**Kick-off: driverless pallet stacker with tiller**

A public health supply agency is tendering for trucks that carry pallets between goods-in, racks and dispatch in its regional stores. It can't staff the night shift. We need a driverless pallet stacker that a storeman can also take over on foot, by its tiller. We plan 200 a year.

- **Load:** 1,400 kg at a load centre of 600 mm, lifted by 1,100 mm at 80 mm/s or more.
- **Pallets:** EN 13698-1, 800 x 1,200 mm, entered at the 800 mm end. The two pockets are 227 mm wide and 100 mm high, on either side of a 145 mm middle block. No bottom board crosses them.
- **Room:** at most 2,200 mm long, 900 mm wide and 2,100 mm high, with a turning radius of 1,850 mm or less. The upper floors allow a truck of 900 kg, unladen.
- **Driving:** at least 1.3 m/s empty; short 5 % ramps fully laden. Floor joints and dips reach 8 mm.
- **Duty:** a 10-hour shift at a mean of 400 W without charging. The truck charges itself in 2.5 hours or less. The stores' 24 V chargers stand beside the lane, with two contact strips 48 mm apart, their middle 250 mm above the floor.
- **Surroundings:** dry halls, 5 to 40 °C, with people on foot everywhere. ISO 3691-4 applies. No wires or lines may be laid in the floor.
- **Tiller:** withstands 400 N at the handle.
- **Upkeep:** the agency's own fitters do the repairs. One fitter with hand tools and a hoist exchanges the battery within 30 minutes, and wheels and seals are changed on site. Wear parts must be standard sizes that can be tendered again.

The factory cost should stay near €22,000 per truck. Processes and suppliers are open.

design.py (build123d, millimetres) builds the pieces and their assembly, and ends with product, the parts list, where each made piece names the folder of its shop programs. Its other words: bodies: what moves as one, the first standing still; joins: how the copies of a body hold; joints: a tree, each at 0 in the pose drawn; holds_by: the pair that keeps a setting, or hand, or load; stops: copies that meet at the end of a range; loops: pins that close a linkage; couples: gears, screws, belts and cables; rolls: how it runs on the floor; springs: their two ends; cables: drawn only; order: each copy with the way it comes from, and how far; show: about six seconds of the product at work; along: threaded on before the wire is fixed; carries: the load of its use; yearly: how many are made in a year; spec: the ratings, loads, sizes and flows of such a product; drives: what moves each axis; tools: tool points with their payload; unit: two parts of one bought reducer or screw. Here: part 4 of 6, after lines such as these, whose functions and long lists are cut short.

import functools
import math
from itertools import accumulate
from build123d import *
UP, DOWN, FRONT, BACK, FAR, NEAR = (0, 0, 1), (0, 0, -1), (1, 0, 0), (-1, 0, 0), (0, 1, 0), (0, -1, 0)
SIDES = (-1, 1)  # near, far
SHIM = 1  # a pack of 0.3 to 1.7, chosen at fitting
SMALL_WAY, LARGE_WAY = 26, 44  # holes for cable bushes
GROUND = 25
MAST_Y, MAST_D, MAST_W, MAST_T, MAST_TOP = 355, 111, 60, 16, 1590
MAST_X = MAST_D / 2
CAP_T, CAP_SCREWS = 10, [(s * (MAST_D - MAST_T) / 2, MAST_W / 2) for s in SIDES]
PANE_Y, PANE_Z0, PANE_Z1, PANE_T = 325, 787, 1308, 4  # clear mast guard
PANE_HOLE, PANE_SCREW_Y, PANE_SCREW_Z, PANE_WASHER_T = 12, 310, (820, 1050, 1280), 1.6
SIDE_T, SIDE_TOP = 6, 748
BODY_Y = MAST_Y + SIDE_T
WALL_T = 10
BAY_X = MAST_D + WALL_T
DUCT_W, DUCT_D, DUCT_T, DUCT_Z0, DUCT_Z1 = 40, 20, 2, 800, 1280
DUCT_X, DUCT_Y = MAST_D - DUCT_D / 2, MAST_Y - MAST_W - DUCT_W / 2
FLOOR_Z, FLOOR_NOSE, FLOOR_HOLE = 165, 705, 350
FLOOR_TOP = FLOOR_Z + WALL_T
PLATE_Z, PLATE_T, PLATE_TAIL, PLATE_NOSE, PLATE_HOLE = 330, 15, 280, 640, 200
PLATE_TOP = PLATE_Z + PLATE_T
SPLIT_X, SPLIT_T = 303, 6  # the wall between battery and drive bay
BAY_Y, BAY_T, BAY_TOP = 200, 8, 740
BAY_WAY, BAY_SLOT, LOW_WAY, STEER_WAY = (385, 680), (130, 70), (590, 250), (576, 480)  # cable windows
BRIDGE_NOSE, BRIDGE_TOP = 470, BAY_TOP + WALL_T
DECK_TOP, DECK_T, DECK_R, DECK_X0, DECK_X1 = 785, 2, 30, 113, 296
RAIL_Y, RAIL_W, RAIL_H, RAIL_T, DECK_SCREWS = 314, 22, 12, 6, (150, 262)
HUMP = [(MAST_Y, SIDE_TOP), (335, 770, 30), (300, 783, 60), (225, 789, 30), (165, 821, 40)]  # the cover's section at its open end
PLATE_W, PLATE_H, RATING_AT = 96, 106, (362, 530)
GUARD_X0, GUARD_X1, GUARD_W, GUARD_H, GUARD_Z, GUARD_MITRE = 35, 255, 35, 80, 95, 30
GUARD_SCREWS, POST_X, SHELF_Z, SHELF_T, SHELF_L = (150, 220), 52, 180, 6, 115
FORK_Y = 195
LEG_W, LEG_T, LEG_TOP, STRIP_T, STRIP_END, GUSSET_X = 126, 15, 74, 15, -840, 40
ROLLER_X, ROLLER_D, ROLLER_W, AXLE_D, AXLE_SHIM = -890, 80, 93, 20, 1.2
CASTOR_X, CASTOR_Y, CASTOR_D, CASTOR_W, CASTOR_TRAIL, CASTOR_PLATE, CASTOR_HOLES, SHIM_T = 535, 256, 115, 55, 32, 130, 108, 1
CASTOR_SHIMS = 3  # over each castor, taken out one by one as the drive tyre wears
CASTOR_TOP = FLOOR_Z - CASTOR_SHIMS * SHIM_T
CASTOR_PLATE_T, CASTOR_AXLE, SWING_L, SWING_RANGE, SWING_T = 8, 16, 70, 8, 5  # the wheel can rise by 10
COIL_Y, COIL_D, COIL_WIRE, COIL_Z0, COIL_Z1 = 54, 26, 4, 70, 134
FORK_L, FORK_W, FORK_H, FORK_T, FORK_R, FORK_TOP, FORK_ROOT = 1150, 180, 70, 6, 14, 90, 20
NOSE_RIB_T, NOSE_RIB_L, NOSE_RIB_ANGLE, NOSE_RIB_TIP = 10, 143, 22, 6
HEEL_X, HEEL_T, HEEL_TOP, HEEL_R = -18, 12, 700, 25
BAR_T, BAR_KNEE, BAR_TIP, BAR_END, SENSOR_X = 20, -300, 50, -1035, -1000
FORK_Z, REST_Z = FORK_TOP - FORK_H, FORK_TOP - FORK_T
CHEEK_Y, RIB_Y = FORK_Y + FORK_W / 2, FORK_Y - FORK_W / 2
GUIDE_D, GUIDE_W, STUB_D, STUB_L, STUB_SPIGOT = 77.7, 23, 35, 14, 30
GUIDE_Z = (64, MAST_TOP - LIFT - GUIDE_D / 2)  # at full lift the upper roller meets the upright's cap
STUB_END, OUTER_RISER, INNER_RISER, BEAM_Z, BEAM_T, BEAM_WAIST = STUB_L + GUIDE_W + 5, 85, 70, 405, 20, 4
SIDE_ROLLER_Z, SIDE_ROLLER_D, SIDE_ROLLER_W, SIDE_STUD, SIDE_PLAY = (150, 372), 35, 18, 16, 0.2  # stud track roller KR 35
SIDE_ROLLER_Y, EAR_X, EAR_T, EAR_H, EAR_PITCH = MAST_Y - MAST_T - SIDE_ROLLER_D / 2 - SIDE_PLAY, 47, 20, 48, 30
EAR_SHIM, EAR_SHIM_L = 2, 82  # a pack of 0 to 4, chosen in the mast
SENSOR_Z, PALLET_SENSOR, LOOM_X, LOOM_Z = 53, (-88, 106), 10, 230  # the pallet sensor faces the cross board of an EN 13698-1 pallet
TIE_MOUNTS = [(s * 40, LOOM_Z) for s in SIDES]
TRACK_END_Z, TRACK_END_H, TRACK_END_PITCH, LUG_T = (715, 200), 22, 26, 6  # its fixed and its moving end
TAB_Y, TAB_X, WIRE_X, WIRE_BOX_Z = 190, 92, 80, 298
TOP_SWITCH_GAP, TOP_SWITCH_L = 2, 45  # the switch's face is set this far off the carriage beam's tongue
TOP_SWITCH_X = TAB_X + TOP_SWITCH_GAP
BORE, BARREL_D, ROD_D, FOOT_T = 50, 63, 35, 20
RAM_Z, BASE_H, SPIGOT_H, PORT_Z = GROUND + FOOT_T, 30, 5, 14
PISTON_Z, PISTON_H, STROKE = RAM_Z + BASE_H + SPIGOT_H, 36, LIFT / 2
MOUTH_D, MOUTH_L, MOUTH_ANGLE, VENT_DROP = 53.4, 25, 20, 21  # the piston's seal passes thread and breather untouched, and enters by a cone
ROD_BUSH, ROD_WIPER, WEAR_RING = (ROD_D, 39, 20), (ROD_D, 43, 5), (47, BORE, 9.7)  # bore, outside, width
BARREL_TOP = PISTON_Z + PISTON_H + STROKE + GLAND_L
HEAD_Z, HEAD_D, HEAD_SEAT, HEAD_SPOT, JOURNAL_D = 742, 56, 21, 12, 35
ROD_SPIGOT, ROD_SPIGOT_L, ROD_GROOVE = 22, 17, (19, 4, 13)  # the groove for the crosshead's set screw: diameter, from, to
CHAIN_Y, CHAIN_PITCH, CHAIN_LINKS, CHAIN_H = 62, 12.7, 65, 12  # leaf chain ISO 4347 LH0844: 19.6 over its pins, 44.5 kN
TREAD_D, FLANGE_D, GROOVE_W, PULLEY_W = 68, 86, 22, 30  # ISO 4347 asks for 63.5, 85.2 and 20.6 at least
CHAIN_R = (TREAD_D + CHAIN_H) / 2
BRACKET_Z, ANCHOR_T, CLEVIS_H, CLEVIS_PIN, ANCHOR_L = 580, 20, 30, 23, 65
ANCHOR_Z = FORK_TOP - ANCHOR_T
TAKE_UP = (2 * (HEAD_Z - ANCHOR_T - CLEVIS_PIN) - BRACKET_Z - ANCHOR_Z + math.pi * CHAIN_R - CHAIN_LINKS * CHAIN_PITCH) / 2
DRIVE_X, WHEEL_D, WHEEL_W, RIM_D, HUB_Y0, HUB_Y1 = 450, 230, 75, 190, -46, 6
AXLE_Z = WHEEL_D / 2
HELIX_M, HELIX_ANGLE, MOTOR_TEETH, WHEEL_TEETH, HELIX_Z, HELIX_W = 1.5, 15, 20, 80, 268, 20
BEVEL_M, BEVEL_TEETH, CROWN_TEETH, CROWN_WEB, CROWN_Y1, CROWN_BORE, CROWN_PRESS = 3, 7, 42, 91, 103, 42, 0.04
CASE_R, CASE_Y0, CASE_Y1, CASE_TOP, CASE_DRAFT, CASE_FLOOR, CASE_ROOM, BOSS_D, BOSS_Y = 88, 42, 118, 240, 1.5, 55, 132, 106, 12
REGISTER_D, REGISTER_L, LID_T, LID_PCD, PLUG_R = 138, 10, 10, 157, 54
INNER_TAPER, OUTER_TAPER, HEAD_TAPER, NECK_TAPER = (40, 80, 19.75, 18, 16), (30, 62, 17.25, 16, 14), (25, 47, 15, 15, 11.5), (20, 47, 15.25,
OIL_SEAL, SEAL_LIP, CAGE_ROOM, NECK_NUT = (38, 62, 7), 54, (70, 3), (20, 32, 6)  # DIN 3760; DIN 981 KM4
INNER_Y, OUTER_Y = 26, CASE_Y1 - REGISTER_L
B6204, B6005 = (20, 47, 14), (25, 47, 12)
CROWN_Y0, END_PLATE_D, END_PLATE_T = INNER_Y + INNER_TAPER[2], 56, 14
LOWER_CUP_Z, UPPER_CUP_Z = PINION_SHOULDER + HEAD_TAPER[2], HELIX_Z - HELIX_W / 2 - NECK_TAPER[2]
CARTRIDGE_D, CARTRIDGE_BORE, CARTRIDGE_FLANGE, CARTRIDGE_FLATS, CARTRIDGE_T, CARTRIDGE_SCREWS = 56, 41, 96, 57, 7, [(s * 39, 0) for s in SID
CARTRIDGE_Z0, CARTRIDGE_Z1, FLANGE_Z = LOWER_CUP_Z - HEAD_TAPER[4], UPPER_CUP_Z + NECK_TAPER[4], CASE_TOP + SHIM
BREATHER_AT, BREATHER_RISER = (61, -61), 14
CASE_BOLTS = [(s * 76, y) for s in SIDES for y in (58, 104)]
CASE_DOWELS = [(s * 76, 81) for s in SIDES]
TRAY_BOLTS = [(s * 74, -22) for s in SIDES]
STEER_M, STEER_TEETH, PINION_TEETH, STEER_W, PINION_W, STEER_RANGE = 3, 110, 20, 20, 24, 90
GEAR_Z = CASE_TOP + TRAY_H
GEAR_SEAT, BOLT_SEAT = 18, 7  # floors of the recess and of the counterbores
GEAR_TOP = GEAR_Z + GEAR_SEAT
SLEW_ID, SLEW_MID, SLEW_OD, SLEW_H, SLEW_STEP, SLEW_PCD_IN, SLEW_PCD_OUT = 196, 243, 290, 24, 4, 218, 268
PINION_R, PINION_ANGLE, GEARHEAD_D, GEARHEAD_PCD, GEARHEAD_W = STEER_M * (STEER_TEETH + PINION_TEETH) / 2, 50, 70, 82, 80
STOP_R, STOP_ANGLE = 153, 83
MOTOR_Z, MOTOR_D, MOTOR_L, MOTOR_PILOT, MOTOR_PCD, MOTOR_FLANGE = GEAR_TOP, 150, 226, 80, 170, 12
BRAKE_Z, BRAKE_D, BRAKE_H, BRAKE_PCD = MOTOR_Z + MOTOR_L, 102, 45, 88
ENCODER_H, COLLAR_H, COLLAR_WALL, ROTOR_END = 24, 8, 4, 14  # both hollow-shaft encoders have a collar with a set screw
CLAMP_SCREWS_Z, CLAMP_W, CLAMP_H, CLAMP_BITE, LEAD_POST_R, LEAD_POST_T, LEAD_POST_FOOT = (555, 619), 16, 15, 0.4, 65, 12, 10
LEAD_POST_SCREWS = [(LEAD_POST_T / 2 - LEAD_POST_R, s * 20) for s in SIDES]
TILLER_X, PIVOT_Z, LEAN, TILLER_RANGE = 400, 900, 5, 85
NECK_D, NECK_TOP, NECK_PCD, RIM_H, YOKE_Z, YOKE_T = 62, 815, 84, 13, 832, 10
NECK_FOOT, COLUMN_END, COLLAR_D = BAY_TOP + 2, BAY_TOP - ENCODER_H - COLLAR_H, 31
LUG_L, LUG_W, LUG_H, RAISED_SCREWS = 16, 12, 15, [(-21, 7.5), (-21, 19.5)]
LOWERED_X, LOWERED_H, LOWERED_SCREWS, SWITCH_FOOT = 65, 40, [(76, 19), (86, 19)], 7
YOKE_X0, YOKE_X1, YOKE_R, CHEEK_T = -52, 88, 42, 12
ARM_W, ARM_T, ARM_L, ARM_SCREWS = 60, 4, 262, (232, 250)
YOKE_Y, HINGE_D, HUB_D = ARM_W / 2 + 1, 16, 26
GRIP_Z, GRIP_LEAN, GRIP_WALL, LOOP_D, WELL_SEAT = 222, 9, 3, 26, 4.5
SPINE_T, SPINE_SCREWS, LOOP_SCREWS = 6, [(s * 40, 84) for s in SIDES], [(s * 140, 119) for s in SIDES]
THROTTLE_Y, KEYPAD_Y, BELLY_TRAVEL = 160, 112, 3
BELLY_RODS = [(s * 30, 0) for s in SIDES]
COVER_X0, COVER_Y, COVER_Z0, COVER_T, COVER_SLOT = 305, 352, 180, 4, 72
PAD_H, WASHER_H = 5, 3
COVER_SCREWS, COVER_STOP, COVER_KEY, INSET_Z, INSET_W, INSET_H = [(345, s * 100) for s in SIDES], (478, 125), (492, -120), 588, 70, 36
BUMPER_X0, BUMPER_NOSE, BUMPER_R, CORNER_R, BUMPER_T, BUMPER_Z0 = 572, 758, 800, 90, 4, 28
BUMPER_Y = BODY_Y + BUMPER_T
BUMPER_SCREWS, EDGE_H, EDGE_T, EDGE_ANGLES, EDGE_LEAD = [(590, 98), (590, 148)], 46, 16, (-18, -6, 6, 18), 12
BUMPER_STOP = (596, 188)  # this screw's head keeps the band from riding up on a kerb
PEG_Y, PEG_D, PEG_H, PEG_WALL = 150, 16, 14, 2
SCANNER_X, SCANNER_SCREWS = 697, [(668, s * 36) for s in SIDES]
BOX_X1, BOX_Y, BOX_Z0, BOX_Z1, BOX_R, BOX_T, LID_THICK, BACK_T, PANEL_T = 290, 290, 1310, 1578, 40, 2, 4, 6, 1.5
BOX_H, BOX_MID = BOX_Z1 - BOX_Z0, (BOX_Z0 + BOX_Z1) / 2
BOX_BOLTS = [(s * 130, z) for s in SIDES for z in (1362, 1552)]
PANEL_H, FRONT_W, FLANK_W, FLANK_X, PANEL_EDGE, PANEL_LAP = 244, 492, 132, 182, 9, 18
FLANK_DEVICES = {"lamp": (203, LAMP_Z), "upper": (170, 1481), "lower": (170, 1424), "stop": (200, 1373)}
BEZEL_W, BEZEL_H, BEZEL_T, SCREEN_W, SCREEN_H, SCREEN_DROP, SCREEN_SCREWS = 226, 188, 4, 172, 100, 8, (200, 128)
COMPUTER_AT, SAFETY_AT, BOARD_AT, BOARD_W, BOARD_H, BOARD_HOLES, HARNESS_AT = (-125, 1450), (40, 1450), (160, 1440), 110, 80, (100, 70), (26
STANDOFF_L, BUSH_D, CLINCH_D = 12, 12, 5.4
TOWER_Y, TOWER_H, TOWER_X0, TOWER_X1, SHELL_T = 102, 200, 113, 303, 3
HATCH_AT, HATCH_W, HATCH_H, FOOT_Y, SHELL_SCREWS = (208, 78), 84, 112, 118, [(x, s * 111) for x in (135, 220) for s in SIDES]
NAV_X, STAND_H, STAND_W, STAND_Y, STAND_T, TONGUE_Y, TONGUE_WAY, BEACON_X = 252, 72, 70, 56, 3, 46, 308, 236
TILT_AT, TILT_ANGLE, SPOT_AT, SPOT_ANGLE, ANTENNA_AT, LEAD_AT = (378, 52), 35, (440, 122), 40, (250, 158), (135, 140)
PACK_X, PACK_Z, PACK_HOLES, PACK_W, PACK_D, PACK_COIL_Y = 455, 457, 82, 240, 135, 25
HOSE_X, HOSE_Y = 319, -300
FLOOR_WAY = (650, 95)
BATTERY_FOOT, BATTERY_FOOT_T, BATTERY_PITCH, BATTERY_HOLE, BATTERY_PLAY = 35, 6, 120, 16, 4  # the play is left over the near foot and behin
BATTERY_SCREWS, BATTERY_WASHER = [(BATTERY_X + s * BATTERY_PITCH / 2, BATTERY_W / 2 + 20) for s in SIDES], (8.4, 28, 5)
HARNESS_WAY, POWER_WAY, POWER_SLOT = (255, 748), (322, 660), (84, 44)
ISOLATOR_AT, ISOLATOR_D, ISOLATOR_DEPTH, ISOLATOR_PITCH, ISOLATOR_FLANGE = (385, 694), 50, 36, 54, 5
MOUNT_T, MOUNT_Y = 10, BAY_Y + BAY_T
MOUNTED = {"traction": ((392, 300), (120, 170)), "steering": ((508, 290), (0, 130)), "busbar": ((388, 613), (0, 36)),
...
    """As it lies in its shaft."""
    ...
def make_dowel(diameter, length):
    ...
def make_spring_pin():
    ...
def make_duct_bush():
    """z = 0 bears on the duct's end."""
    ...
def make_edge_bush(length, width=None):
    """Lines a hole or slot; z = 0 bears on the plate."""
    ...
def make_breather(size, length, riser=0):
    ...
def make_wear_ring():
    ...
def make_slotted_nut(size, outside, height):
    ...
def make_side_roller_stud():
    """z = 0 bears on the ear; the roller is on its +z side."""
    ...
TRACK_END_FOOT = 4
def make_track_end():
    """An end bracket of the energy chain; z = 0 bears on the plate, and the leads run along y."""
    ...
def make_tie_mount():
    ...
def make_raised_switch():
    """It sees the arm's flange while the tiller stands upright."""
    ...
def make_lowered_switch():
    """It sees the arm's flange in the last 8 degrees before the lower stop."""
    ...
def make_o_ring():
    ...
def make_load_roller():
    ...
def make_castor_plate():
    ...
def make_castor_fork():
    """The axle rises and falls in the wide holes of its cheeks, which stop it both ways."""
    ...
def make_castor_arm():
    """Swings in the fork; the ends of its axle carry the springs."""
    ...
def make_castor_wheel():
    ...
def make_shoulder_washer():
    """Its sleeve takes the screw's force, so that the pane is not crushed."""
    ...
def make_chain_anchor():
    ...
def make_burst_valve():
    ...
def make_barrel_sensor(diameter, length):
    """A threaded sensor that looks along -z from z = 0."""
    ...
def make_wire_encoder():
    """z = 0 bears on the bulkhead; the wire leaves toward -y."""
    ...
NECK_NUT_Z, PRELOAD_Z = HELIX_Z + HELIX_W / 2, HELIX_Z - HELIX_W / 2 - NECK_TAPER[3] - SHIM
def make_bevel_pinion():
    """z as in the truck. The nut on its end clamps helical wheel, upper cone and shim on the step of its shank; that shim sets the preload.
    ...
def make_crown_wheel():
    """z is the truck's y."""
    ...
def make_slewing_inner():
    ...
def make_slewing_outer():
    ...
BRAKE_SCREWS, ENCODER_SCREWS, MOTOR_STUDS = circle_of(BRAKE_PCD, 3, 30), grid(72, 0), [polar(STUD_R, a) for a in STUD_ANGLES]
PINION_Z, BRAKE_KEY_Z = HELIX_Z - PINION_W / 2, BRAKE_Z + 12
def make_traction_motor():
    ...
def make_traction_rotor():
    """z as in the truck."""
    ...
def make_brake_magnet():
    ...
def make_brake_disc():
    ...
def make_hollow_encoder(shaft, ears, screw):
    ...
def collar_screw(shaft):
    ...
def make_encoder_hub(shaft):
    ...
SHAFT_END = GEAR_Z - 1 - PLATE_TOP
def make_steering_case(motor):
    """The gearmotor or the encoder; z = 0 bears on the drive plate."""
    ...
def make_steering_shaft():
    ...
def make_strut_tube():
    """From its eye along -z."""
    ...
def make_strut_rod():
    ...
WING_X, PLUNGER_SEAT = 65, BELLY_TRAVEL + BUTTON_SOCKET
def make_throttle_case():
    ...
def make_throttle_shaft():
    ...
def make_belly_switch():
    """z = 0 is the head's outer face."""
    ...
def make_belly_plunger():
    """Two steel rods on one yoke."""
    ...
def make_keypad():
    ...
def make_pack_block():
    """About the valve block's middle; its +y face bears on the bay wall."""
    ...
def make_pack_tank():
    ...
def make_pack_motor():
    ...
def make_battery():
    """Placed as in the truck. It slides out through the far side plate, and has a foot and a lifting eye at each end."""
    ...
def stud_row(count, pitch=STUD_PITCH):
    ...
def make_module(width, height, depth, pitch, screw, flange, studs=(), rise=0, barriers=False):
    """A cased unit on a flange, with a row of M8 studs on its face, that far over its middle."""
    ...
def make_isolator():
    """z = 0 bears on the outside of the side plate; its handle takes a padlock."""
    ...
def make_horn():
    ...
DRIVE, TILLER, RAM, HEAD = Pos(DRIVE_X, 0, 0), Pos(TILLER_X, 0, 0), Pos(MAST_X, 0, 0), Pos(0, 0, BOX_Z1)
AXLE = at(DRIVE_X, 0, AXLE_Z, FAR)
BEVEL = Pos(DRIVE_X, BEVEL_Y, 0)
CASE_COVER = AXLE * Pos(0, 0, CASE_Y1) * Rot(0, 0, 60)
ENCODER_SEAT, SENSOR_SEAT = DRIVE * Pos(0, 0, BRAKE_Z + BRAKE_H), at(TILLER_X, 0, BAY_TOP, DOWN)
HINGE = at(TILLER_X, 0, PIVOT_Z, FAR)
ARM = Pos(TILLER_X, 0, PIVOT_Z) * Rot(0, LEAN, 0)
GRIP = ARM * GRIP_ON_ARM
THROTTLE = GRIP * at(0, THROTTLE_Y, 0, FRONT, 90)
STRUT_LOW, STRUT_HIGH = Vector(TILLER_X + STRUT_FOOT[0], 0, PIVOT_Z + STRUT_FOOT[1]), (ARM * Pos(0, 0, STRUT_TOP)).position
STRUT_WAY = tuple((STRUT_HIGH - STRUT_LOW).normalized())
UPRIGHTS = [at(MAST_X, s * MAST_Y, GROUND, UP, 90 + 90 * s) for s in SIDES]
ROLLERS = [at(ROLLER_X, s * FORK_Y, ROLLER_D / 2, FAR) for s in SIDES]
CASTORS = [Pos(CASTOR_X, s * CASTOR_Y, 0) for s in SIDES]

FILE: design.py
STUBS = [at(MAST_X, s * CHEEK_Y, z, (0, s, 0)) for s in SIDES for z in GUIDE_Z]
EARS = [at(EAR_X, s * SIDE_ROLLER_Y, z, FRONT, 90 - 90 * s) for s in SIDES for z in SIDE_ROLLER_Z]
SIDE_ROLLERS = [p * Rot(180, 0, 0) for p in EARS]
# Each nose rib leaves a gap toward the outside of its bar, which the weld fills.
NOSE_RIBS = [Location(Plane((BAR_END, y + s * (FORK_W / 2 - NOSE_RIB_T), REST_Z), x_dir=(*polar(-1, s * NOSE_RIB_ANGLE), 0),
                            z_dir=(*polar(1, 90 + s * NOSE_RIB_ANGLE), 0))) * Pos(0, 0, min(s, 0) * NOSE_RIB_T) for y in (-FORK_Y, FORK_Y) for s in SIDES]
TRACK_ENDS = [at(x, y, z, way) for x, y, z, way in zip((MAST_D, LUG_FACE), TRACK_Y, TRACK_END_Z, (BACK, FRONT))]
RISER_BUSHES = [at(LOOM_X, s * RIB_Y, LOOM_Z, (0, -s, 0)) for s in SIDES]
COILS = [c * Pos(-CASTOR_TRAIL, s * COIL_Y, COIL_Z0) for c in CASTORS for s in SIDES]
PULLEYS = [at(MAST_X, s * CHAIN_Y, HEAD_Z, (0, s, 0)) for s in SIDES]
ANCHORS = [Pos(MAST_X + way * CHAIN_R, s * CHAIN_Y, z + ANCHOR_T) for way, z in ((1, BRACKET_Z), (-1, ANCHOR_Z)) for s in SIDES]  # on their plates
OIL_PLUGS = [CASE_COVER * Pos(*DRAIN_AT, LID_T), *(DRIVE * Pos(0, 0, CASE_TOP) * p for p in TRAY_PLUGS)]  # drain; fill and level; the quiet room's drain
LEAD_CLAMPS = [Pos(DRIVE_X - LEAD_POST_R, 0, 0) * Rot(0, 0, 180), Pos(SPLIT_X, 0, 0)]  # on the motor's post and on the battery wall
BELLY = GRIP * at(0, GRIP_TOP, 0, FAR)
GEARHEADS = [Pos(x, y, PLATE_TOP) for x, y in PINION_PLACES]
# Each steering pinion is turned so that its teeth stand in the gaps of the gear.
PINION_SHAFTS = [p * Rot(0, 0, s * PINION_ANGLE * (1 + STEER_TEETH / PINION_TEETH) + 180 + 180 / PINION_TEETH) for p, s in zip(GEARHEADS, SIDES)]
ROTOR_TURN, BEVEL_TURN = Rot(0, 0, 90 - twist(MOTOR_TEETH, PINION_W / 2)), Rot(0, 0, 180 / WHEEL_TEETH + twist(WHEEL_TEETH, HELIX_W / 2))
PACK = Pos(PACK_X, -MOUNT_Y - PACK_D / 2, PACK_Z)
FACE = at(BOX_X1, 0, BOX_MID, FRONT)
FLANKS = [at(FLANK_X, -BOX_Y, BOX_MID, NEAR), at(FLANK_X, BOX_Y + PANEL_T, BOX_MID, NEAR)]
HATCHES = [HEAD * p for p in HATCH_PLACES]
ANTENNAS = [at(ANTENNA_AT[0], s * ANTENNA_AT[1], BOX_Z1) for s in SIDES]
CLINCHES = [*(at(BOX_X1 - BOX_T, y, BOX_MID + z, BACK) for y, z in FRONT_SCREWS), *(at(FLANK_X + x, s * (BOX_Y - BOX_T), BOX_MID + z, (0, -s, 0))
    for s in SIDES for x, z in FLANK_SCREWS)]
# Each kind of cable bush: its plate, its place, and the moves by which it leaves.
SIDEWAYS = {s: [[0, -12 * s, 0], [450, 0, 0]] for s in SIDES}
EDGE_BUSHES = {
    "Small edge bush": [("Floor plate-1", at(*FLOOR_WAY, FLOOR_TOP), [[0, 0, 20], [120, 0, 0]]),
                        *(("Bulkhead-1", at(MAST_D, *p, BACK), [[-130, 0, 0]]) for p in MAST_WAYS),
                        ("Bay wall-2", at(STEER_WAY[0], BAY_Y, STEER_WAY[1], NEAR), SIDEWAYS[1])],
    "Large edge bush": [("Bulkhead-1", at(MAST_D, HARNESS_AT[0], HARNESS_WAY[1], BACK), [[-130, 0, 0]]),
                        ("Bay wall-2", at(LOW_WAY[0], BAY_Y, LOW_WAY[1], NEAR), SIDEWAYS[1]),
                        ("Floor plate-1", at(HOSE_X, HOSE_Y, FLOOR_TOP), [[0, 0, 20], [450, 0, 0]])],
    "Bay edge bush": [(f"Bay wall-{k}", at(BAY_WAY[0], s * BAY_Y, BAY_WAY[1], (0, -s, 0)), SIDEWAYS[s]) for k, s in enumerate(SIDES, 1)],
    "Battery edge bush": [("Battery wall-1", at(SPLIT_X, *p, FRONT, spin), [[400, 0, 0]]) for p, spin in ((HARNESS_WAY, 0), (POWER_WAY, 90))],
}
GASKET_T, GASKET_SET = 2, 0.4
COVER_WASHERS = [Pos(x, y, on_cover_top(x, y).position.Z + WASHER_H - GASKET_SET) for x, y in COVER_SCREWS]


def both_ends(place, distance):
    """Two places that face outward, that far to each side along a place's z."""
    return [place * Rot(90 - 90 * s, 0, 0) * Pos(0, 0, distance) for s in SIDES]


def on_flanks(device, depth=0):
    return [at(FLANK_DEVICES[device][0], s * (BOX_Y + PANEL_T - depth), FLANK_DEVICES[device][1], (0, s, 0)) for s in SIDES]


def on_mount(name):
    (x, z), _ = MOUNTED[name]
    return at(x, MOUNT_Y + MOUNT_T, z, FAR, 180)


CONTACTORS = [on_mount("first contactor"), on_mount("second contactor")]
LINKS = [c * Pos(-(STUD_PITCH + LINK_PITCH) / 2, 0, CONTACTOR_D) for c in CONTACTORS]
STUD_NUTS = [*(link * Pos(*p, LINK_T) for link in LINKS for p in grid(LINK_PITCH, 0)),
             on_mount("fuse") * Pos(-FUSE_PITCH / 2, 0, CONTACTOR_D), CONTACTORS[1] * Pos(STUD_PITCH / 2, 0, CONTACTOR_D)]


def on_back(y, z, rise=0):
    return at(MAST_D + BACK_T + rise, y, z, FRONT)


def bush_places(name):
    return [place for _, place, _ in EDGE_BUSHES[name]]

def cover_pegs():
    """Each stands so near the cover that its cap is squeezed."""
    spots = [on_cover((0, s * PEG_Y, COVER_Z0 + PEG_H + 1), FRONT) * Pos(0, 0, GASKET_SET - COVER_T - PEG_WALL - PEG_D / 2) for s in SIDES]
    return [Pos(p.position.X, p.position.Y, COVER_Z0) for p in spots]


def cover_devices():
    """The stop button, the key switch and the infrared port."""
    port = on_cover((0, 0, INSET_Z), FRONT)
    return [on_cover_top(*COVER_STOP), on_cover_top(*COVER_KEY), Location(Plane(port.position, x_dir=FAR, z_dir=port.z_axis.direction))]


@functools.cache
def screw_table():
    """Each kind of screw: standard, size, length and places."""
    cap, button, tapping = "ISO4762", "ISO7380", "TAPPING"
    return {
        "Upright screw, thread lock": (button, 6, 20, [u * Pos(*p, MAST_TOP - GROUND + CAP_T) for u in UPRIGHTS for p in CAP_SCREWS]),
        "Guard screw, thread lock": (cap, 10, 25, [at(x, s * MAST_Y, GUARD_Z, (0, -s, 0)) for s in SIDES for x in GUARD_SCREWS]),
        "Guard post screw": (button, 10, 70, [at(POST_X, s * (BODY_Y + GUARD_W / 2), SHELF_Z + SHELF_T) for s in SIDES]),
        "Castor screw, thread lock": (cap, 8, 20, [at(x, y, CASTOR_TOP - CASTOR_PLATE_T, DOWN) for x, y in CASTOR_SCREWS]),
        "Bumper screw, thread lock": (button, 10, 20, [at(x, s * BUMPER_Y, z, (0, s, 0)) for s in SIDES for x, z in BUMPER_SCREWS]),
        "Bumper stop screw, thread lock": (cap, 8, 10, [at(BUMPER_STOP[0], s * BODY_Y, BUMPER_STOP[1], (0, s, 0)) for s in SIDES]),
        "Edge screw, thread lock": (button, 5, 12, [on_bumper(a, -BUMPER_T) for a in EDGE_ANGLES]),
        "Scanner screw": (cap, 5, 20, [at(x, y, FLOOR_TOP) for x, y in SCANNER_SCREWS]),
        "Collector screw, thread lock": (button, 6, 35, [at(x, BODY_Y + PACKING_T + CHARGER_FLANGE, z, FAR) for x, z in CHARGER_SCREWS]),
        "Door screw, nylon patch": (button, 5, 8, [at(x, BODY_Y + DOOR_T, z, FAR) for x, z in DOOR_SCREWS]),
        "Mast guard screw, thread lock": (button, 6, 12, [at(MAST_D + PANE_T + PANE_WASHER_T, y, z, FRONT) for y, z in PANE_SCREWS]),
        "Height encoder screw": (cap, 6, 20, [at(BAY_X, y, z, FRONT) for y, z in grid(50, 0, (TAB_Y, WIRE_BOX_Z))]),
        "Ear screw, thread lock": (cap, 8, 35, [at(x, s * (CHEEK_Y - BAR_T), z, (0, -s, 0)) for s in SIDES for x, z in EAR_SCREWS]),
        "Bracket screw, thread lock": (button, 4, 10, [end * Pos(*p, TRACK_END_FOOT) for end in TRACK_ENDS for p in grid(TRACK_END_PITCH, 0)]),
        "Tie mount screw, thread lock": (button, 4, 8, [at(HEEL_X + 2, *p, FRONT) for p in TIE_MOUNTS]),
        "Ram foot screw": ("ISO10642", 8, 35, [at(MAST_X, 0, GROUND, DOWN)]),
        "Case cover screw": (cap, 6, 20, [CASE_COVER * Pos(*p, LID_T) for p in LID_SCREWS]),
        "Oil plug": (cap, 10, 16, [p * Pos(0, 0, 1) for p in OIL_PLUGS]),
        "Wheel screw, thread lock": (cap, 16, 40, [at(DRIVE_X, HUB_Y0 - END_PLATE_T, AXLE_Z, NEAR)]),
        "Cartridge screw, thread lock": (cap, 8, 25, [BEVEL * Pos(*p, FLANGE_Z + CARTRIDGE_T) for p in CARTRIDGE_SCREWS]),
        "Case bolt": (cap, 10, 70, [DRIVE * Pos(*p, GEAR_Z + BOLT_SEAT) for p in CASE_BOLTS]),
        "Tray bolt, thread lock": (cap, 10, 25, [DRIVE * Pos(*p, GEAR_Z + BOLT_SEAT) for p in TRAY_BOLTS]),
        "Inner ring screw, thread lock": (cap, 8, 30, [DRIVE * Pos(*p, GEAR_TOP + SLEW_H - 9) for p in RING_SCREWS]),
        "Outer ring screw": (cap, 8, 30, [at(x, y, PLATE_TOP) for x, y in SLEW_SCREWS]),
        "Motor screw, thread lock": (cap, 8, 25, [DRIVE * Pos(*p, MOTOR_Z + MOTOR_FLANGE) for p in MOTOR_SCREWS]),
        "Brake screw": (cap, 5, 55, [DRIVE * Pos(*p, BRAKE_Z + BRAKE_H) for p in BRAKE_SCREWS]),
        "Encoder screw, thread lock": (cap, 3, 8, [DRIVE * Pos(*p, BRAKE_Z + BRAKE_H + 2) for p in ENCODER_SCREWS]),
        "Lead post screw, thread lock": (cap, 5, 20, [DRIVE * Pos(*p, BRAKE_Z + LEAD_POST_FOOT) for p in LEAD_POST_SCREWS]),
        "Lead clamp screw, thread lock": (button, 5, 20, [c * at(CLAMP_H, 0, z, FRONT) for c in LEAD_CLAMPS for z in CLAMP_SCREWS_Z]),
        "Gearhead screw": (cap, 5, 20, [at(x, y, PLATE_TOP + 10) for group in GEARHEAD_SCREWS for x, y in group]),
        "Pinion screw, thread lock": (cap, 6, 16, [at(x, y, GEAR_Z - 5, DOWN) for x, y in PINION_PLACES]),
        "Housing screw": (cap, 6, 20, [at(x, y, BRIDGE_TOP + 10) for x, y in NECK_SCREWS]),
        "Angle sensor screw, thread lock": (cap, 4, 8, [at(x, y, BAY_TOP - 2, DOWN) for x, y in ANGLE_SCREWS]),
        "Grip screw": (tapping, 3.5, 13, [GRIP * at(x, y, -WELL_SEAT, DOWN) for x, y in LOOP_SCREWS]),
        "Spine screw": (tapping, 3.5, 19, [GRIP * at(x, y, -WELL_SEAT, DOWN) for x, y in SPINE_SCREWS]),
        "Wing screw, nylon patch": (button, 3, 8, both_ends(THROTTLE, WING_X + SQUARE_L + SOCKET_FLOOR)),
        "Belly screw, nylon patch": (button, 3, 8, [BELLY * Pos(*p, PLUNGER_SEAT + SQUARE_L + SOCKET_FLOOR) for p in BELLY_RODS]),
        "Tiller switch screw": (cap, 3, 12, [TILLER * Pos(*p, YOKE_Z + YOKE_T + SWITCH_FOOT) for p in RAISED_SCREWS + LOWERED_SCREWS]),
        "Tiller head screw": (button, 4, 8, [GRIP * p for p in GRIP_FEET]),
        "Throttle screw": (tapping, 3.5, 13, [GRIP * at(x, y, THROTTLE_SEAT - 3, DOWN) for x, y in THROTTLE_SCREWS]),
        "Pack bolt, thread lock": (cap, 10, 25, [at(x, -BAY_Y, z, FAR) for x, z in PACK_BOLTS]),
        "Plate bolt, thread lock": (cap, 6, 16, [at(x, BAY_Y, z, NEAR) for x, z in PLATE_BOLTS]),
        "Module screw, thread lock": (button, 5, 12, [at(x, MOUNT_Y + MOUNT_T + 4, z, FAR) for name in MOUNTED for x, z in mounted_screws(name)]),
        "Horn screw, thread lock": (button, 5, 8, [at(SPLIT_X + 3, *HORN_AT, FRONT)]),
        "Battery screw, thread lock": (cap, 8, 25, [at(*p, PLATE_TOP + BATTERY_FOOT_T + BATTERY_WASHER[2]) for p in BATTERY_SCREWS]),
        "Isolator screw, thread lock": (button, 5, 12, [at(x, BODY_Y + ISOLATOR_FLANGE, z, FAR) for x, z in ISOLATOR_SCREWS]),
        "Deck screw, thread lock": (button, 6, 8, [at(x, s * RAIL_Y, DECK_TOP) for x in DECK_SCREWS for s in SIDES]),
        "Cover post screw": (cap, 6, 20, [at(x, y, BAY_TOP, DOWN) for x, y in COVER_SCREWS]),
        "Cover screw, nylon patch": (button, 6, 25, COVER_WASHERS),
        "Box bolt, thread lock": (button, 6, 16, [at(MAST_D - WALL_T, y, z, BACK) for y, z in BOX_BOLTS]),
        "Front panel screw": (button, 4, 8, [FACE * Pos(*p, PANEL_T) for p in FRONT_SCREWS]),
        "Flank panel screw": (button, 4, 8, [at(FLANK_X + x, s * (BOX_Y + PANEL_T), BOX_MID + z, (0, s, 0)) for s in SIDES for x, z in FLANK_SCREWS]),
        "Bezel screw": (button, 4, 12, [FACE * Pos(*p, PANEL_T + BEZEL_T) for p in BEZEL_SCREWS]),
        "Unit screw": (button, 4, 8, [on_back(y, z, 4) for y, z in COMPUTER_SCREWS + SAFETY_SCREWS]),
        "Board screw": (cap, 3, 8, [on_back(y, z, STANDOFF_L - BACK_T + 1.6) for y, z in BOARD_POSTS]),
        "Stand screw, thread lock": (button, 4, 8, [HEAD * Pos(*p, STAND_T) for p in STAND_SCREWS]),
        "Navigation screw, thread lock": (button, 5, 8, [HEAD * at(x, y, STAND_H - STAND_T, DOWN) for x, y in NAV_SCREWS]),
        "Shell screw": (button, 4, 8, [HEAD * Pos(*p, SHELL_T) for p in SHELL_SCREWS]),
        "Hatch screw": (button, 3, 6, [h * Pos(*p, PANEL_T) for h in HATCHES for p in HATCH_SCREWS]),
        "Beacon screw": (button, 3, 8, [HEAD * Pos(BEACON_X + x, y, TOWER_H + 4) for x, y in BEACON_SCREWS]),
        "Spot lamp screw": (button, 4, 12, [HEAD * SPOT_FOOT * Pos(*p, 3) for p in SPOT_SCREWS]),
        "Tilted scanner screw": (button, 3, 6, [HEAD * TILT_PLACE * Pos(*p, 3) for p in TILT_SCREWS]),
    }


def screws(name):
    *kind, places = screw_table()[name]
    return each(make_screw(*kind), places)


def each(piece, places):
    return [place * piece for place in places]


def plate_at(y, thick):
    """For a plate drawn in x and z that lies from y inward to the truck's middle."""
    return at(0, y if y > 0 else y + thick, 0, NEAR)


if __name__ == "__main__":
    roller_seats = [p for r in ROLLERS for p in both_ends(r, ROLLER_W / 2 - B6204[2])]
    neck_seats = [BEVEL * at(0, 0, LOWER_CUP_Z, DOWN), BEVEL * at(0, 0, UPPER_CUP_Z)]
    wheel_seats = [AXLE * at(0, 0, INNER_Y), AXLE * at(0, 0, OUTER_Y + OUTER_TAPER[2], DOWN)]
    column_seats = [TILLER * Pos(0, 0, z) for z in (NECK_FOOT, NECK_TOP - B6005[2])]
    raised = [p * Pos(0, 0, GASKET_T - GASKET_SET) for p in cover_devices()]
    assembly = Compound(children=[
        at(MAST_D, 0, 0, FRONT) * make_bulkhead(),  # Bulkhead-1
        *each(make_upright(), UPRIGHTS),  # Upright
        *each(make_upright_cap(), [u * Pos(0, 0, MAST_TOP - GROUND) for u in UPRIGHTS]),  # Upright cap
        at(MAST_D, 0, 0, FRONT) * make_mast_guard(),  # Mast guard-1
        *each(make_shoulder_washer(), [at(MAST_D, y, z, FRONT) for y, z in PANE_SCREWS]),  # Mast guard washer
        at(MAST_D - WALL_T, 0, 0, FRONT) * make_crossmember(),  # Crossmember-1
        Pos(DUCT_X, DUCT_Y, DUCT_Z0) * make_cable_duct(),  # Cable duct-1
        *each(make_duct_bush(), [at(DUCT_X, DUCT_Y, DUCT_Z0, DOWN), at(DUCT_X, DUCT_Y, DUCT_Z1)]),  # Duct bush
        plate_at(-BODY_Y, SIDE_T) * make_side_plate(),  # Side plate-1
        plate_at(BODY_Y, SIDE_T) * make_service_plate(),  # Service plate-1
        plate_at(BODY_Y + DOOR_T, DOOR_T) * make_service_door(),  # Service door-1
        Pos(0, 0, GROUND) * make_tie_beam(),  # Tie beam-1
        *each(make_battery_tab(), [at(x - WALL_T / 2, 0, 0, FRONT) for x, _ in BATTERY_SCREWS]),  # Battery tab
        *each(make_bumper_nut_plate(), [plate_at(s * MAST_Y, WALL_T) for s in SIDES]),  # Bumper nut plate
        Pos(0, 0, FLOOR_Z) * make_floor_plate(),  # Floor plate-1
        Pos(0, 0, PLATE_Z) * make_battery_shelf(),  # Battery shelf-1
        Pos(0, 0, PLATE_Z) * make_drive_plate(),  # Drive plate-1
        *each(make_bay_wall(), [plate_at(s * MOUNT_Y, BAY_T) for s in SIDES]),  # Bay wall
        at(SPLIT_X - SPLIT_T, 0, 0, FRONT) * make_battery_wall(),  # Battery wall-1
        Pos(0, 0, BAY_TOP) * make_tiller_bridge(),  # Tiller bridge-1
        Pos(0, 0, HUMP[-1][1] - RAIL_T) * make_slot_filler(),  # Slot filler-1
        *each(make_deck_rail(), [Pos(0, s * RAIL_Y, DECK_TOP - DECK_T - RAIL_H) for s in SIDES]),  # Deck rail
        *each(make_leg_bar(), [at(0, s * FORK_Y + y, 0, NEAR) for s in SIDES for y in (LEG_T - LEG_W / 2, LEG_W / 2)]),  # Leg bar
        *each(make_leg_strip(), [Pos(0, s * FORK_Y, z) for z in (GROUND, LEG_TOP - STRIP_T) for s in SIDES]),  # Leg strip
        RAM * Pos(0, 0, GROUND) * make_ram_foot(),  # Ram foot-1
        RAM * Pos(0, 0, BRACKET_Z) * make_ram_bracket(),  # Ram bracket-1
        *each(make_guard_shelf(), [Pos(0, -BODY_Y, SHELF_Z + SHELF_T) * Rot(180, 0, 0), Pos(0, BODY_Y, SHELF_Z)]),  # Guard shelf
        *each(make_side_guard(), [Pos(0, s * (BODY_Y + GUARD_W / 2), GUARD_Z) * Rot(90 + 90 * s, 0, 0) for s in SIDES]),  # Side guard
        *each(make_guard_post(), [Pos(POST_X, s * (BODY_Y + GUARD_W / 2), GUARD_Z + GUARD_H / 2) for s in SIDES]),  # Guard post
        at(RATING_AT[0], -BODY_Y, RATING_AT[1], NEAR) * make_rating_plate(),  # Rating plate-1
        *each(make_edge_bush(SMALL_WAY), [*bush_places("Small edge bush"), on_back(*HARNESS_AT), *RISER_BUSHES]),  # Small edge bush
        *each(make_edge_bush(LARGE_WAY), bush_places("Large edge bush")),  # Large edge bush
        *each(make_edge_bush(*BAY_SLOT), bush_places("Bay edge bush")),  # Bay edge bush
        *each(make_edge_bush(*POWER_SLOT), bush_places("Battery edge bush")),  # Battery edge bush
        *each(make_load_roller(), ROLLERS),  # Load roller
        *each(make_inner_ring(*B6204), roller_seats),  # Roller bearing inner
        *each(make_outer_ring(*B6204), roller_seats),  # Roller bearing outer
        *each(make_ring(AXLE_D + 0.1, 28, AXLE_SHIM), [p for r in ROLLERS for p in both_ends(r, ROLLER_W / 2)]),  # Roller shim
        *each(make_roller_tube(), [r * Pos(0, 0, B6204[2] - ROLLER_W / 2) for r in ROLLERS]),  # Roller tube
        *each(make_roller_axle(), ROLLERS),  # Roller axle
        *each(make_circlip(AXLE_D), [p for r in ROLLERS for p in both_ends(r, LEG_W / 2 + 0.25)]),  # Axle circlip
        *each(make_set_screw(6, 20), [Pos(ROLLER_X, s * FORK_Y + n * (LEG_W - LEG_T) / 2, (ROLLER_D + AXLE_D) / 2 + 20) for s in SIDES for n in SIDES]),  # Axle set screw
        *each(make_castor_shim(), [c * Pos(0, 0, CASTOR_TOP + n * SHIM_T) for c in CASTORS for n in range(CASTOR_SHIMS)]),  # Castor shim
        *each(make_castor_plate(), CASTORS),  # Castor plate
        *each(make_castor_fork(), CASTORS),  # Castor fork
        *each(make_castor_arm(), CASTORS),  # Castor arm
        *each(make_ring(COIL_D - 2 * COIL_WIRE, COIL_D, COIL_Z1 - COIL_Z0), COILS),  # Castor spring
        *each(make_castor_wheel(), [c * at(-CASTOR_TRAIL, -CASTOR_W / 2, CASTOR_D / 2, FAR) for c in CASTORS]),  # Castor wheel

        at(HEEL_X - HEEL_T, 0, 0, FRONT) * make_heel_plate(),  # Heel plate-1
        *each(make_fork(), [Pos(0, s * FORK_Y, FORK_TOP) for s in SIDES]),  # Fork
        *each(make_nose_rib(), NOSE_RIBS),  # Nose rib
        *each(make_fork_conduit(), [Pos(0, s * FORK_Y, 0) for s in SIDES]),  # Fork conduit
        *each(make_outer_fork_bar(), [plate_at(s * CHEEK_Y, BAR_T) for s in SIDES]),  # Outer fork bar
        *each(make_inner_fork_bar(), [plate_at(s * (RIB_Y + BAR_T), BAR_T) for s in SIDES]),  # Inner fork bar
        RAM * Pos(0, 0, ANCHOR_Z) * make_anchor_bar(),  # Anchor bar-1
        Pos(0, 0, BEAM_Z) * make_carriage_beam(),  # Carriage beam-1
        *each(make_sensor_plate(), [at(SENSOR_X - RAIL_T, s * FORK_Y, 0, FRONT) for s in SIDES]),  # Sensor plate
        *each(make_roller_stub(), STUBS),  # Roller stub
        *each(make_ring(STUB_D, 50, GUIDE_W), [p * Pos(0, 0, STUB_L) for p in STUBS]),  # Mast roller inner
        *each(make_ring(50.2, GUIDE_D, GUIDE_W, 1), [p * Pos(0, 0, STUB_L) for p in STUBS]),  # Mast roller
        *each(make_circlip(STUB_D), [p * Pos(0, 0, STUB_L + GUIDE_W + 0.05) for p in STUBS]),  # Stub circlip
        *each(make_roller_ear(), EARS),  # Roller ear
        *each(make_ear_shim(), [Pos(EAR_X + EAR_T / 2, 0, z) * plate_at(s * (CHEEK_Y + EAR_SHIM), EAR_SHIM) for s in SIDES for z in SIDE_ROLLER_Z]),  # Ear shim
        *each(make_side_roller_stud(), SIDE_ROLLERS),  # Side roller stud
        *each(make_ring(22.1, SIDE_ROLLER_D, SIDE_ROLLER_W, 0.6), [p * Pos(0, 0, 0.8) for p in SIDE_ROLLERS]),  # Side roller
        *each(make_nut(SIDE_STUD, 24, 8), [p * Pos(0, 0, EAR_T) for p in EARS]),  # Side roller nut, thread lock
        *each(make_barrel_sensor(18, 50), [at(SENSOR_X - 34, s * FORK_Y, SENSOR_Z, FRONT) for s in SIDES]),  # Fork tip sensor
        at(HEEL_X - HEEL_T, *PALLET_SENSOR, FRONT) * make_barrel_sensor(18, 32),  # Pallet sensor-1
        at(TOP_SWITCH_X, *TOP_SWITCH_AT, FRONT) * make_barrel_sensor(12, TOP_SWITCH_L),  # Top limit switch-1
        *each(make_nut(18, 24, 4), [*(at(SENSOR_X, s * FORK_Y, SENSOR_Z, FRONT) for s in SIDES), at(HEEL_X, *PALLET_SENSOR, FRONT)]),  # Sensor lock nut
        at(MAST_D - WALL_T, *TOP_SWITCH_AT, BACK) * make_nut(12, 17, 4),  # Switch lock nut-1
        at(LUG_FACE - LUG_T, 0, 0, FRONT) * make_chain_lug(),  # Chain lug-1
        *each(make_track_end(), TRACK_ENDS),  # Energy chain bracket
        *each(make_tie_mount(), [at(HEEL_X, *p, FRONT) for p in TIE_MOUNTS]),  # Tie mount
        at(MAST_D, TAB_Y, WIRE_BOX_Z, BACK) * make_wire_encoder(),  # Height encoder-1
        RAM * Pos(0, 0, RAM_Z) * make_ram_base(),  # Ram base-1
        RAM * Pos(0, 0, RAM_Z + BASE_H) * make_ram_barrel(),  # Ram barrel-1
        at(MAST_X + BARREL_D / 2, 0, BARREL_TOP - VENT_DROP, FRONT) * make_breather(5, 4.5),  # Ram breather-1
        RAM * Pos(0, 0, BARREL_TOP) * make_ram_gland(),  # Ram gland-1
        RAM * Pos(0, 0, BARREL_TOP + WIPER_Z) * make_ring(ROD_D - 0.6, *ROD_WIPER[1:]),  # Rod wiper-1
        RAM * Pos(0, 0, BARREL_TOP + WIPER_Z - ROD_BUSH[2]) * make_ring(ROD_D + 0.06, *ROD_BUSH[1:]),  # Rod bush-1
        RAM * Pos(0, 0, PISTON_Z) * make_piston(),  # Piston-1
        RAM * Pos(0, 0, PISTON_Z + SEAL_GROOVE[1] + 0.5) * make_ring(SEAL_GROOVE[0], BORE + 1.2, 7, 1.2),  # Piston seal-1
        RAM * Pos(0, 0, PISTON_Z + WEAR_GROOVE[1] + 0.15) * make_wear_ring(),  # Piston wear ring-1
        RAM * Pos(0, 0, PISTON_Z + PISTON_H) * make_ram_rod(),  # Ram rod-1
        at(MAST_X, 0, HEAD_Z, NEAR) * make_crosshead(),  # Crosshead-1

        at(MAST_X - ROD_GROOVE[0] / 2 - 12, 0, HEAD_Z - HEAD_SCREW_DROP, BACK) * make_set_screw(8, 12),  # Crosshead screw, thread lock-1
        *each(make_chain_pulley(), PULLEYS),  # Chain pulley
        *each(make_ring(JOURNAL_D + 0.02, JOURNAL_D + 4, PULLEY_W), [p * Pos(0, 0, -PULLEY_W / 2) for p in PULLEYS]),  # Pulley bush
        *each(make_circlip(JOURNAL_D), [p * Pos(0, 0, PULLEY_W / 2 + 0.55) for p in PULLEYS]),  # Pulley circlip
        *each(make_chain_anchor(), [p * Pos(0, 0, TAKE_UP) for p in ANCHORS]),  # Chain anchor
        *each(make_nut(12, 18, 10.8), [p * Pos(0, 0, -ANCHOR_T - 10.8) for p in ANCHORS]),  # Anchor nut
        *each(make_nut(12, 18, 6), ANCHORS),  # Anchor lock nut
        at(MAST_X + PORT_FLAT, 0, RAM_Z + PORT_Z, FRONT) * make_burst_valve(),  # Hose burst valve-1
        PACK * make_pack_block(),  # Pack valve block-1
        PACK * make_pack_tank(),  # Pack tank-1
        PACK * make_pack_motor(),  # Pack motor-1

        Pos(DRIVE_X, 0, AXLE_Z) * make_gear_case(),  # Gear case-1
        CASE_COVER * make_case_cover(),  # Case cover-1
        CASE_COVER * Pos(0, 0, -5) * make_o_ring(),  # Cover O-ring-1
        AXLE * Pos(0, 0, BOSS_Y) * make_ring(*OIL_SEAL),  # Wheel shaft seal-1
        wheel_seats[0] * make_cone(*INNER_TAPER),  # Wheel bearing cone-1
        wheel_seats[0] * make_cup(*INNER_TAPER),  # Wheel bearing cup-1
        wheel_seats[1] * make_cone(*OUTER_TAPER),  # Cover bearing cone-1
        wheel_seats[1] * make_cup(*OUTER_TAPER),  # Cover bearing cup-1
        AXLE * Pos(0, 0, OUTER_Y + OUTER_TAPER[2]) * make_ring(50, OUTER_TAPER[1] - 0.2, SHIM),  # Wheel bearing shim-1
        AXLE * Pos(0, 0, CUP_FLOOR) * make_ring(CAGE_ROOM[0], INNER_TAPER[1] - 0.2, SHIM),  # Backlash shim-1
        *each(make_ring(10.2, 14, 1), OIL_PLUGS),  # Plug washer
        DRIVE * Pos(*BREATHER_AT, GEAR_TOP) * make_breather(8, 8, BREATHER_RISER),  # Gear breather-1
        AXLE * make_wheel_shaft(),  # Wheel shaft-1
        AXLE * make_crown_wheel(),  # Crown wheel-1
        AXLE * Pos(0, 0, CROWN_KEY[1]) * make_key(CROWN_BORE, CROWN_KEY[0]),  # Crown key-1
        AXLE * make_wheel_hub(),  # Wheel hub-1
        AXLE * Pos(0, 0, HUB_KEY[1]) * make_key(HUB_BORE, HUB_KEY[0]),  # Hub key-1
        AXLE * Pos(0, 0, -WHEEL_W / 2) * make_ring(RIM_D, WHEEL_D, WHEEL_W, 3),  # Drive tyre-1
        AXLE * Pos(0, 0, HUB_Y0 - END_PLATE_T) * make_wheel_washer(),  # Wheel washer-1
        BEVEL * BEVEL_TURN * make_bevel_pinion(),  # Bevel pinion-1
        BEVEL * make_pinion_cartridge(),  # Pinion cartridge-1
        *each(make_cartridge_shim(), [BEVEL * at(0, 0, CASE_TOP, UP, turn) for turn in (180, 0)]),  # Cartridge shim
        neck_seats[0] * make_cone(*HEAD_TAPER),  # Lower pinion bearing cone-1
        neck_seats[0] * make_cup(*HEAD_TAPER),  # Lower pinion bearing cup-1
        neck_seats[1] * make_cone(*NECK_TAPER),  # Upper pinion bearing cone-1
        neck_seats[1] * make_cup(*NECK_TAPER),  # Upper pinion bearing cup-1
        BEVEL * Pos(0, 0, PRELOAD_Z) * make_ring(NECK_TAPER[0] + 0.1, 28, SHIM),  # Pinion shim-1
        BEVEL * BEVEL_TURN * Pos(0, 0, HELIX_Z - HELIX_W / 2) * make_helical_wheel(),  # Helical wheel-1
        BEVEL * BEVEL_TURN * Pos(0, 0, HELIX_Z) * make_key(NECK_TAPER[0], 18),  # Helical wheel key-1
        BEVEL * Pos(0, 0, NECK_NUT_Z) * make_slotted_nut(*NECK_NUT),  # Pinion nut, thread lock-1
        DRIVE * Pos(0, 0, CASE_TOP) * make_gear_tray(),  # Gear tray-1
        *each(make_dowel(8, 70), [DRIVE * Pos(*p, CASE_TOP - 12) for p in CASE_DOWELS]),  # Case dowel
        DRIVE * Pos(0, 0, GEAR_Z) * make_steering_gear(),  # Steering gear-1
        *each(make_spring_pin(), [Pos(DRIVE_X - STOP_R, 0, GEAR_Z), *(Pos(*p, PLATE_TOP - 37) for p in STOP_PINS)]),  # Steering stop pin
        DRIVE * Pos(0, 0, GEAR_TOP) * make_slewing_inner(),  # Slewing ring inner-1
        DRIVE * Pos(0, 0, GEAR_TOP + SLEW_STEP) * make_slewing_outer(),  # Slewing ring outer-1
        DRIVE * Pos(0, 0, MOTOR_Z) * make_traction_motor(),  # Traction motor-1
        DRIVE * ROTOR_TURN * make_traction_rotor(),  # Traction rotor-1
        DRIVE * ROTOR_TURN * Pos(0, 0, PINION_Z) * make_motor_pinion(),  # Motor pinion-1
        *each(make_key(14, 18), [DRIVE * ROTOR_TURN * Pos(0, 0, z) for z in (HELIX_Z, BRAKE_KEY_Z)]),  # Rotor key
        DRIVE * Pos(0, 0, PINION_Z - 1.05) * make_circlip(14),  # Motor pinion circlip-1
        DRIVE * Pos(0, 0, BRAKE_Z) * make_brake_magnet(),  # Brake magnet-1
        DRIVE * ROTOR_TURN * Pos(0, 0, BRAKE_Z) * make_brake_disc(),  # Brake disc-1
        ENCODER_SEAT * make_hollow_encoder(ROTOR_END, 72, 3),  # Traction encoder-1
        ENCODER_SEAT * make_encoder_hub(ROTOR_END),  # Traction encoder hub-1
        at(DRIVE_X - LEAD_POST_R, 0, 0, FRONT) * make_lead_post(),  # Lead post-1
        *each(make_lead_clamp(), [c * at(0, CLAMP_W / 2, 0, NEAR) for c in LEAD_CLAMPS]),  # Lead clamp
        GEARHEADS[0] * make_steering_case(False),  # Steering encoder-1
        PINION_SHAFTS[0] * make_steering_shaft(),  # Steering encoder shaft-1
        GEARHEADS[1] * make_steering_case(True),  # Steering motor-1
        PINION_SHAFTS[1] * make_steering_shaft(),  # Steering motor shaft-1
        *each(make_steering_pinion(), [p * Pos(0, 0, SHAFT_END - 1) for p in PINION_SHAFTS]),  # Steering pinion
        *each(make_key(19, 18), [p * Pos(0, 0, SHAFT_END + 11) for p in PINION_SHAFTS]),  # Steering pinion key
        *each(make_pinion_washer(), [p * Pos(0, 0, SHAFT_END - 4) for p in PINION_SHAFTS]),  # Pinion washer

        TILLER * Pos(0, 0, BRIDGE_TOP) * make_column_housing(),  # Column housing-1
        *each(make_inner_ring(*B6005), column_seats),  # Column bearing inner
        *each(make_outer_ring(*B6005), column_seats),  # Column bearing outer
        TILLER * Pos(0, 0, NECK_TOP) * make_tiller_column(),  # Tiller column-1
        TILLER * Pos(0, 0, NECK_FOOT - 1.25) * make_circlip(B6005[0]),  # Column circlip-1
        TILLER * Pos((COLLAR_D + LUG_L) / 2, 0, YOKE_Z - LUG_H) * make_stop_lug(),  # Stop lug-1
        TILLER * Pos(0, 0, YOKE_Z + YOKE_T) * make_raised_switch(),  # Tiller raised switch-1
        TILLER * Pos(0, 0, YOKE_Z + YOKE_T) * make_lowered_switch(),  # Tiller lowered switch-1
        SENSOR_SEAT * Rot(0, 0, 90) * make_hollow_encoder(B6005[0], 80, 4),  # Tiller angle sensor-1
        SENSOR_SEAT * make_encoder_hub(B6005[0]),  # Tiller angle sensor hub-1
        *each(make_set_screw(3, 4), [ENCODER_SEAT * collar_screw(ROTOR_END), SENSOR_SEAT * collar_screw(B6005[0])]),  # Collar set screw, thread lock
        TILLER * Pos(0, 0, YOKE_Z) * make_yoke_base(),  # Yoke base-1
        *each(make_yoke_cheek(), [Pos(TILLER_X, 0, PIVOT_Z) * plate_at(s * (YOKE_Y + CHEEK_T), CHEEK_T) for s in SIDES]),  # Yoke cheek
        ARM * make_tiller_arm(),  # Tiller arm-1
        GRIP * make_tiller_spine(),  # Tiller spine-1
        HINGE * Pos(0, 0, 0.4 - YOKE_Y) * make_arm_hub(),  # Arm hub-1
        *each(make_ring(HINGE_D + 0.03, HINGE_D + 2, 20), both_ends(HINGE, YOKE_Y - 20.4)),  # Hinge bush
        HINGE * make_hinge_pin(),  # Hinge pin-1
        *each(make_e_clip(HINGE_D), both_ends(HINGE, YOKE_Y + CHEEK_T + 0.25)),  # Hinge clip
        at(*STRUT_LOW, FAR) * make_lower_strut_pin(),  # Lower strut pin-1
        at(*STRUT_HIGH, FAR) * make_upper_strut_pin(),  # Upper strut pin-1
        *each(make_e_clip(10), both_ends(at(*STRUT_LOW, FAR), YOKE_Y + CHEEK_T + 0.25) + both_ends(at(*STRUT_HIGH, FAR), ARM_W / 2 + 0.35)),  # Strut clip
        *each(make_stop_sleeve(), both_ends(at(*STRUT_LOW, FAR), 5.25)),  # Stop sleeve
        *each(make_strut_sleeve(), both_ends(at(*STRUT_HIGH, FAR), 5.25)),  # Strut sleeve
        at(*STRUT_HIGH, STRUT_WAY) * make_strut_tube(),  # Gas spring tube-1
        at(*STRUT_LOW, STRUT_WAY) * make_strut_rod(),  # Gas spring rod-1
        GRIP * make_tiller_head_back(),  # Tiller head back-1
        GRIP * make_tiller_head_front(),  # Tiller head front-1
        GRIP * Pos(0, THROTTLE_Y, 0) * make_throttle_case(),  # Throttle sensor-1
        THROTTLE * make_throttle_shaft(),  # Throttle shaft-1
        *each(make_throttle_wing(), both_ends(THROTTLE, WING_X)),  # Throttle wing
        BELLY * make_belly_switch(),  # Belly switch-1
        BELLY * make_belly_plunger(),  # Belly plunger-1
        BELLY * Pos(0, 0, BELLY_TRAVEL) * make_belly_button(),  # Belly button-1
        GRIP * at(0, KEYPAD_Y, KEYPAD_Z, DOWN) * make_keypad(),  # Tiller keypad-1

        Pos(0, 0, 0) * make_battery(),  # Battery-1
        *each(make_ring(*BATTERY_WASHER), [Pos(*p, PLATE_TOP + BATTERY_FOOT_T) for p in BATTERY_SCREWS]),  # Battery washer
        at(ISOLATOR_AT[0], BODY_Y, ISOLATOR_AT[1], FAR) * make_isolator(),  # Battery isolator-1
        at(0, MOUNT_Y + MOUNT_T, 0, NEAR) * make_controller_plate(),  # Controller plate-1
        on_mount("traction") * make_module(140, 150, CONTROLLER_D, MOUNTED["traction"][1], 5, 4, stud_row(5), STUD_RISE, True),  # Traction controller-1
        on_mount("steering") * make_module(64, 108, 44, MOUNTED["steering"][1], 5, 4),  # Steering drive-1
        *each(make_module(52, 56, CONTACTOR_D, MOUNTED["first contactor"][1], 5, 4, stud_row(2), 0, True), CONTACTORS),  # Main contactor
        *each(make_link_bar(), LINKS),  # Link bar
        *each(make_nut(8, 13, 6.8), STUD_NUTS),  # Stud nut
        on_mount("busbar") * make_module(140, 22, BUSBAR_D, MOUNTED["busbar"][1], 5, 4, stud_row(5)),  # Negative busbar-1
        on_mount("pump fuse") * make_module(76, 30, PUMP_FUSE_D, MOUNTED["pump fuse"][1], 5, 4, stud_row(2, FUSE_PITCH)),  # Pump fuse-1
        on_mount("fuse") * make_module(76, 30, CONTACTOR_D, MOUNTED["fuse"][1], 5, 4, stud_row(2, FUSE_PITCH)),  # Main fuse-1
        on_mount("converter") * make_module(100, 56, 30, MOUNTED["converter"][1], 5, 4),  # Converter-1
        on_mount("control fuse") * make_module(16, 28, 22, MOUNTED["control fuse"][1], 5, 4),  # Control fuse-1
        on_mount("steering fuse") * make_module(28, 16, 22, MOUNTED["steering fuse"][1], 5, 4),  # Steering fuse-1
        on_mount("terminals") * make_module(84, 44, 40, MOUNTED["terminals"][1], 5, 4),  # Terminal block-1
        at(SPLIT_X, *HORN_AT, FRONT) * make_horn(),  # Horn-1
        at(CHARGER_AT[0], BODY_Y, CHARGER_AT[1], FAR) * make_collector_packing(),  # Collector packing-1
